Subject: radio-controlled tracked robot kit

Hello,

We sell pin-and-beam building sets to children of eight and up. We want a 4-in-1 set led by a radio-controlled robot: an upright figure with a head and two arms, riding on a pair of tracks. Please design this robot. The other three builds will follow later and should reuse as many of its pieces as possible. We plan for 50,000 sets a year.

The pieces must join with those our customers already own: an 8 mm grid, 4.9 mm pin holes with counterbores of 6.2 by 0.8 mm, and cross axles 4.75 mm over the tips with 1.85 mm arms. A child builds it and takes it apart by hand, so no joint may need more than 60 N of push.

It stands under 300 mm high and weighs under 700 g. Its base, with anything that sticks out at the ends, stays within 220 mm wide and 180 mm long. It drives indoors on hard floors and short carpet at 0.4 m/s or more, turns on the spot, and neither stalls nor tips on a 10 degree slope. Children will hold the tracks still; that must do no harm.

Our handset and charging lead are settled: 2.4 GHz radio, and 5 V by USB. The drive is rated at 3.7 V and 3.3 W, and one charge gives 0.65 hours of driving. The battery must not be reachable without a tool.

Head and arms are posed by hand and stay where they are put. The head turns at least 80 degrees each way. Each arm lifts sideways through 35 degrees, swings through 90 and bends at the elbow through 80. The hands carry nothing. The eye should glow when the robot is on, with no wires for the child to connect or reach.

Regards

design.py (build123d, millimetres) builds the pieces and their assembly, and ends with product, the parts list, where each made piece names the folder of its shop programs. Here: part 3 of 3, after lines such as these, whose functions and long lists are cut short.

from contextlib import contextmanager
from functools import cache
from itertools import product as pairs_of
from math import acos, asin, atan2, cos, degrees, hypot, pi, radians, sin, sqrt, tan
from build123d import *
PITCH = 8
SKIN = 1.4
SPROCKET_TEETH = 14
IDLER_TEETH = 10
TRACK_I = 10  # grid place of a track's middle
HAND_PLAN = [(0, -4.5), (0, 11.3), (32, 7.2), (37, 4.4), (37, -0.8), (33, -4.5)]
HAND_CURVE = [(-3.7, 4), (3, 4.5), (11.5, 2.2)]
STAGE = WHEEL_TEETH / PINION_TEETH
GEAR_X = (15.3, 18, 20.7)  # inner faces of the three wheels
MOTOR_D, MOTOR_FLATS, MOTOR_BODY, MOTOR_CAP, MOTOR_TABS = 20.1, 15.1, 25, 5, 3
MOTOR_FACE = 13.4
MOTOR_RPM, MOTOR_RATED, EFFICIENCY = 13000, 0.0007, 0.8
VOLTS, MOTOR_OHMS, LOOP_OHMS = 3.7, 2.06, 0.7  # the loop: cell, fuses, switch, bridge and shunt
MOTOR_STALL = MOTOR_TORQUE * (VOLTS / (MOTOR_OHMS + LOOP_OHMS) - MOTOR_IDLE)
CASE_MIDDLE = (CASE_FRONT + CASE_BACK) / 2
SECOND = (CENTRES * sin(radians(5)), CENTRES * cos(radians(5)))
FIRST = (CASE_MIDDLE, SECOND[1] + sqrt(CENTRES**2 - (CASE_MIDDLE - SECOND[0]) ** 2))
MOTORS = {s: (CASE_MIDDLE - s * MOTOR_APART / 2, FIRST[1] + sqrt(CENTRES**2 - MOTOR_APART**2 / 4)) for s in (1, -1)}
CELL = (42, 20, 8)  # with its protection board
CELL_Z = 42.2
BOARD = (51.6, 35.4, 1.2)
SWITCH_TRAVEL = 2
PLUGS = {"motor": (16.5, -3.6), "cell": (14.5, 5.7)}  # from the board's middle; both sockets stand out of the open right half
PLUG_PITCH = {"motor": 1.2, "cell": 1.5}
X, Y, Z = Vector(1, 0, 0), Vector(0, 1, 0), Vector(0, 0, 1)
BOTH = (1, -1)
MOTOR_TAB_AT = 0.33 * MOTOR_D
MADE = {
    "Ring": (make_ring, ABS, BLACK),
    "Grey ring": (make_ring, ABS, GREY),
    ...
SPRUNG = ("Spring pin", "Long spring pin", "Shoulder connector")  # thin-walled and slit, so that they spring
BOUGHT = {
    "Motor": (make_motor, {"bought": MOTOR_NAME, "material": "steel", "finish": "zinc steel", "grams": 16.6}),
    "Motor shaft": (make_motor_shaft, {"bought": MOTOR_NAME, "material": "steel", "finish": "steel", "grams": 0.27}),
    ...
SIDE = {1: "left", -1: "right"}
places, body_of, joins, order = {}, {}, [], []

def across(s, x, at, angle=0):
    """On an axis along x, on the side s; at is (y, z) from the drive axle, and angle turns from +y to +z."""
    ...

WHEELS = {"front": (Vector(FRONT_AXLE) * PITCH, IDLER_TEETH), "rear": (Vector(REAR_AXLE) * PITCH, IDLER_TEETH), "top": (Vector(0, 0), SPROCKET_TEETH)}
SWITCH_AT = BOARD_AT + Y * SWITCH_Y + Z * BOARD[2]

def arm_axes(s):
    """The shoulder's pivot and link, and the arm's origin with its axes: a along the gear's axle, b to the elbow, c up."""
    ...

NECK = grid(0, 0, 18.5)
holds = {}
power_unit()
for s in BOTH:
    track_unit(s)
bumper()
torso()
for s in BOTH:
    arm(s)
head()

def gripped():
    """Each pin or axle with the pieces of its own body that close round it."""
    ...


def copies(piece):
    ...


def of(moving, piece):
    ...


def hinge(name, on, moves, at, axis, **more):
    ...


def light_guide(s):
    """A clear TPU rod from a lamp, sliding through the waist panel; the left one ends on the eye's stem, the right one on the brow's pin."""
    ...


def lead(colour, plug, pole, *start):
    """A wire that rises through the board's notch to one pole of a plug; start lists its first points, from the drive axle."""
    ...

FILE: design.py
def motor_leads():
    """The tabs lie at the far end of each motor: the left one's leads run back along the cradle's front shoulder, and all four rise beyond the cell's pocket."""
    x, (left, z), right = MOTOR_BODY - MOTOR_FACE + MOTOR_TABS / 2, MOTORS[1], MOTORS[-1][0]
    high, low = z + MOTOR_TAB_AT, z - MOTOR_TAB_AT
    lane = lambda pole: (BOARD[0] / 2 - 1.4, CASE_MIDDLE + PLUGS["motor"][1] + pole * PLUG_PITCH["motor"], CELL_Z + 1.5)
    shoulder = lambda y, up: [(at, y, up) for at in (-8, 0, 8, 15)]
    return [
        lead("red", "motor", -0.5, (-x, left - 1.2, high), (-x, left - 4.4, high + 1.8), *shoulder(-7.2, 41.2), (20, -3, 39), (23.4, 1.6, 39.2), lane(-0.5)),
        lead("black", "motor", -1.5, (-x, left - 1.2, low), (-x, left - 5.4, low + 3), (-x, left - 7.8, high - 1.5), *shoulder(-8.7, 40.4), (22, -5, 39.4), (24.6, 0.2, 40.4), lane(-1.5)),
        lead("red", "motor", 1.5, (x + 1.7, right, high), (x + 5.5, right - 2, high + 0.4), (23, 9.5, 38.8), lane(1.5)),
        lead("black", "motor", 0.5, (x, right + 1.2, low), (x, right + 4.6, low + 4), (x + 2.5, right + 1.5, low + 9), (20.5, 11, 36.2), (23.8, 6, 38.4), lane(0.5)),
    ]


def cell_leads():
    start = lambda n: [(CELL[0] / 2 + 0.3, CASE_MIDDLE + 4 + n * PLUG_PITCH["cell"], CELL_Z + 3), (CELL[0] / 2 + 2.7, CASE_MIDDLE + 4.1 + n * PLUG_PITCH["cell"], CELL_Z + 4.6)]
    return [lead(colour, "cell", n, *start(n)) for n, colour in ((-1, "red"), (0, "black"), (1, "white"))]


def side_joints(s):
    side, (pivot, _, origin, a, b, c) = SIDE[s], arm_axes(s)
    axis = lambda at: across(s, TRACK_I * PITCH, tuple(at)).position
    gear = lambda at: across(s, GEAR_X[1], at).position
    return [
        hinge(f"{side} track", "frame", f"{side} sprocket", axis((0, 0)), X),
        *[hinge(f"{side} {name} wheel", "frame", f"{side} {name} wheel", axis(WHEELS[name][0]), X) for name in ("front", "rear")],
        *[hinge(f"{side} {name}", "frame", f"{side} {name}", gear(at), X) for name, at in (("second gear", SECOND), ("first gear", FIRST), ("rotor", MOTORS[s]))],
        hinge(f"{side} shoulder lift", "frame", f"{side} shoulder", pivot, -Y * s, range=LIFT_RANGE[s], holds_by=holds[f"{side} shoulder lift"]),
        hinge(f"{side} shoulder swing", f"{side} shoulder", f"{side} arm", origin + a * PITCH, b.cross(c), range=SWING_RANGE[s], holds_by=holds[f"{side} shoulder swing"]),
        hinge(f"{side} elbow", f"{side} arm", f"{side} forearm", origin + (a * 2 + b * 4) * PITCH, a.cross(b), range=ELBOW_RANGE, holds_by=holds[f"{side} elbow"]),
    ]


def hand_tip(s):
    return Plane(places[f"{SIDE[s].title()} hand-1"]).from_local_coords((max(x for x, _ in HAND_PLAN), 0, HAND_CURVE[1][1] - SKIN / 2))


def side_stops(s):
    side, n = SIDE[s], 1 if s > 0 else 2
    fairing, plate, elbow = f"{side.title()} fairing-1", f"Shoulder plate-{n}", [f"Elbow connector-{n}", f"Long eye axle-{n}"]
    ends = {
        "shoulder lift": (LIFT_RANGE[s], [f"Gear 20-{n}", plate], [fairing, plate]),
        "shoulder swing": (SWING_RANGE[s], [f"{side.title()} hand-1", f"{side.title()} case-1"], [fairing, of(f"{side} shoulder", "End connector")]),
        "elbow": (ELBOW_RANGE, elbow, elbow),
    }
    return [{"joint": f"{side} {name}", "at": at, "between": pair} for name, (limits, *pairs) in ends.items() for at, pair in zip(limits, pairs)]


def side_couples(s):
    side = SIDE[s]
    train = [(f"{side} track", of(f"{side} sprocket", "Output gear")), *[(f"{side} {n} gear", of(f"{side} {n} gear", "Compound gear")) for n in ("second", "first")], (f"{side} rotor", of(f"{side} rotor", "Pinion"))]
    return [{"follows": fast, "drive": slow, "ratio": -STAGE, "between": [small, large]} for (slow, large), (fast, small) in zip(train, train[1:])]


def driving(turns):
    """Both sprockets turned so far, and the lower wheels as the chains carry them along, tooth for tooth."""
    wheels = {f"{side} {name} wheel": 360 * turns * SPROCKET_TEETH / IDLER_TEETH for side in SIDE.values() for name in ("front", "rear")}
    return {"left track": 360 * turns, "right track": 360 * turns, **wheels}


LIFT_RANGE = {1: [-9, 38.5], -1: [-9, 33]}
SWING_RANGE = {1: [-79.5, 27], -1: [-86.5, 20]}
ELBOW_RANGE = [-64.5, 28.5]
NECK_RANGE = [-90, 90]
RATIO = STAGE**3

if __name__ == "__main__":
    assembly = Compound(
        children=[
            *copies("Ring"),  # Ring
            *copies("Grey ring"),  # Grey ring
            *copies("Orange ring"),  # Orange ring
            *copies("Beam 2"),  # Beam 2
            *copies("Grey beam 2"),  # Grey beam 2
            *copies("Beam 3"),  # Beam 3
            *copies("Beam 5"),  # Beam 5
            *copies("Beam 7"),  # Beam 7
            *copies("Beam 9"),  # Beam 9
            *copies("Beam 13"),  # Beam 13
            *copies("Two-way beam 7"),  # Two-way beam 7
            *copies("Two-way beam 11"),  # Two-way beam 11
            *copies("Spine beam"),  # Spine beam
            *copies("Cross block"),  # Cross block
            *copies("Neck block"),  # Neck block
            *copies("Arm block"),  # Arm block
            *copies("Thin beam"),  # Thin beam
            *copies("Boss beam"),  # Boss beam
            *copies("Large L beam"),  # Large L beam
            *copies("Small L beam"),  # Small L beam
            *copies("T beam"),  # T beam
            *copies("Grey T beam"),  # Grey T beam
            *copies("Skid"),  # Skid
            *copies("Idler arm"),  # Idler arm
            *copies("Jaw beam"),  # Jaw beam
            *copies("Chest beam"),  # Chest beam
            *copies("Head frame"),  # Head frame
            *copies("Pin"),  # Pin
            *copies("Blue pin"),  # Blue pin
            *copies("Long pin"),  # Long pin
            *copies("Black long pin"),  # Black long pin
            *copies("Spring pin"),  # Spring pin
            *copies("Long spring pin"),  # Long spring pin
            *copies("Axle pin"),  # Axle pin
            *copies("Black axle pin"),  # Black axle pin
            *copies("Bush pin"),  # Bush pin
            *copies("Cross pin"),  # Cross pin
            *copies("Guide socket"),  # Guide socket
            *copies("Eye stem"),  # Eye stem
            *copies("Axle 2"),  # Axle 2
            *copies("Axle 3"),  # Axle 3
            *copies("Black axle 3"),  # Black axle 3
            *copies("Axle 5"),  # Axle 5
            *copies("Red axle 5"),  # Red axle 5
            *copies("Drive axle"),  # Drive axle
            *copies("Stop axle"),  # Stop axle
            *copies("Tan stop axle"),  # Tan stop axle
            *copies("Bush"),  # Bush
            *copies("Half bush"),  # Half bush
            *copies("End connector"),  # End connector
            *copies("Shoulder connector"),  # Shoulder connector
            *copies("Straight connector"),  # Straight connector
            *copies("Angle connector"),  # Angle connector
            *copies("Elbow connector"),  # Elbow connector
            *copies("Shallow connector"),  # Shallow connector
            *copies("Eye axle"),  # Eye axle
            *copies("Long eye axle"),  # Long eye axle
            *copies("Joiner"),  # Joiner
            *copies("Strut barrel"),  # Strut barrel
            *copies("Strut rod"),  # Strut rod
            *copies("Strut spring"),  # Strut spring
            *copies("Gear 12"),  # Gear 12
            *copies("Gear 20"),  # Gear 20
            *copies("Sprocket"),  # Sprocket
            *copies("Idler"),  # Idler
            *copies("Hub"),  # Hub
            *copies("Track link"),  # Track link
            *copies("Track pad"),  # Track pad
            *copies("Waist panel"),  # Waist panel
            *copies("Flank panel"),  # Flank panel
            *copies("Flat panel"),  # Flat panel
            *copies("Shoulder plate"),  # Shoulder plate
            *copies("Chest panel"),  # Chest panel
            *copies("Left rib block"),  # Left rib block
            *copies("Right rib block"),  # Right rib block
            *copies("Left fairing"),  # Left fairing
            *copies("Right fairing"),  # Right fairing
            *copies("Left hand"),  # Left hand
            *copies("Right hand"),  # Right hand
            *copies("Left ear"),  # Left ear
            *copies("Right ear"),  # Right ear
            *copies("Brow"),  # Brow
            *copies("Eye"),  # Eye
            *copies("Left case"),  # Left case
            *copies("Right case"),  # Right case
            *copies("Motor cradle"),  # Motor cradle
            *copies("Pinion"),  # Pinion
            *copies("Compound gear"),  # Compound gear
            *copies("Output gear"),  # Output gear
            *copies("Board"),  # Board
            *copies("Motor"),  # Motor
            *copies("Motor shaft"),  # Motor shaft
            *copies("Gear pin"),  # Gear pin
            *copies("Case screw"),  # Case screw
            *copies("Cell"),  # Cell
            *copies("Cell tape"),  # Cell tape
            *copies("Switch"),  # Switch
            *copies("Switch lever"),  # Switch lever
        ]
    )

    product = {
        "name": "Tracked building-kit robot",
        "yearly": 50000,
        "pieces": {
            **{piece: {"folder": make.__name__.removeprefix("make_"), "material": material, "finish": finish, **({"flexible": True} if piece in SPRUNG else {})} for piece, (make, material, finish) in MADE.items()},
            **{piece: entry for piece, (_, entry) in BOUGHT.items()},
        },
        "bodies": {name: [copy for copy in places if body_of[copy] == name] for name in dict.fromkeys(body_of.values())},
        "joins": joins + gripped(),
        "joints": [
            *side_joints(1),
            *side_joints(-1),
            hinge("neck", "frame", "head", NECK, Z, range=NECK_RANGE, holds_by=holds["neck"]),
            {"name": "power", "type": "slide", "on": "frame", "moves": "switch lever", "at": list(SWITCH_AT), "axis": list(X), "range": [0, SWITCH_TRAVEL]},
        ],
        "stops": [*side_stops(1), *side_stops(-1), *[{"joint": "neck", "at": at, "between": ["Head frame-1", "Neck block-1"]} for at in NECK_RANGE]],
        "couples": side_couples(1) + side_couples(-1),
        # No wheel touches the floor: the pads do. The two lower wheels of a side carry the robot on its chain; the raised sprocket sets the travel, 168 mm to a turn.
        "rolls": {"along": list(-Y), "wheels": [[f"{side} track", of(f"{side} sprocket", "Sprocket")] for side in SIDE.values()], "driven_by": "left track"},
        "drives": [{"joint": f"{SIDE[s]} track", "by": [f"Motor-{n}", f"Motor shaft-{n}"], "rated": round(MOTOR_RATED * RATIO * EFFICIENCY, 3), "peak": round(MOTOR_STALL * RATIO * EFFICIENCY, 3), "speed": round(6 * MOTOR_RPM / RATIO)} for n, s in enumerate(BOTH, 1)],
        "tools": [{"on": f"{SIDE[s].title()} hand-1", "at": list(hand_tip(s)), "payload_kg": 0} for s in BOTH],  # plain blades, which carry nothing
        # Cell rail: 3.7 V from the 650 mAh cell through a 3 A plug, a 3 A fuse and a MOSFET that the slide switch works; 0.9 A running, 2.9 A at most (full cell, both tracks held).
        #   Left and right motor: a bridge of four 4 A MOSFETs each, by two leads and one keyed plug for both (2 A a pole); 0.45 A running, 1.0 to 1.6 A at stall.
        #   The controller reads each bridge's current on a 0.1 ohm shunt, and cuts a motor off that takes over 0.6 A (0.75 W of heat) for half a second;
        #   it stays off for 5 s. Behind that stands a resettable fuse each (holds 0.5 A, trips at 1 A). Each start is ramped over 0.3 s: above 0.45 g the robot would rear.
        #   Two blue lamps, 12 mA each: they shine into the light guides. The cell's third lead is its thermistor.
        # Logic rail: 3.0 V, 20 mA, from the cell rail's regulator, for the radio module that takes the handset and the phone.
        # Charging rail: 5 V, 0.25 A, from the micro-USB socket to the charger.
        # No brakes, encoders or stop button: the slide switch cuts the drives, and so does a lost signal.
        "cables": [*[light_guide(s) for s in BOTH], *motor_leads(), *cell_leads()],
        "order": order,
        "show": [
            {"move": {"power": SWITCH_TRAVEL}, "light": True, "seconds": 0.4},
            {"move": driving(0.75), "seconds": 1.4},
            {"move": {"neck": 55, "left shoulder lift": 28, "right shoulder lift": 28, "left elbow": -45, "right elbow": -45}, "seconds": 1},
            {"move": {"neck": -55, "left shoulder lift": 0, "right shoulder lift": 0, "left shoulder swing": -45, "right shoulder swing": -45, "left elbow": 12, "right elbow": 12}, "seconds": 1.1},
            {"move": {"neck": 0, "left shoulder swing": 0, "right shoulder swing": 0, "left elbow": 0, "right elbow": 0}, "seconds": 0.9},
            {"move": driving(0), "seconds": 1.4},
        ],
        "spec": {"grams": 580, "volts": VOLTS, "watts": 3.3, "run_hours": 0.65},
    }
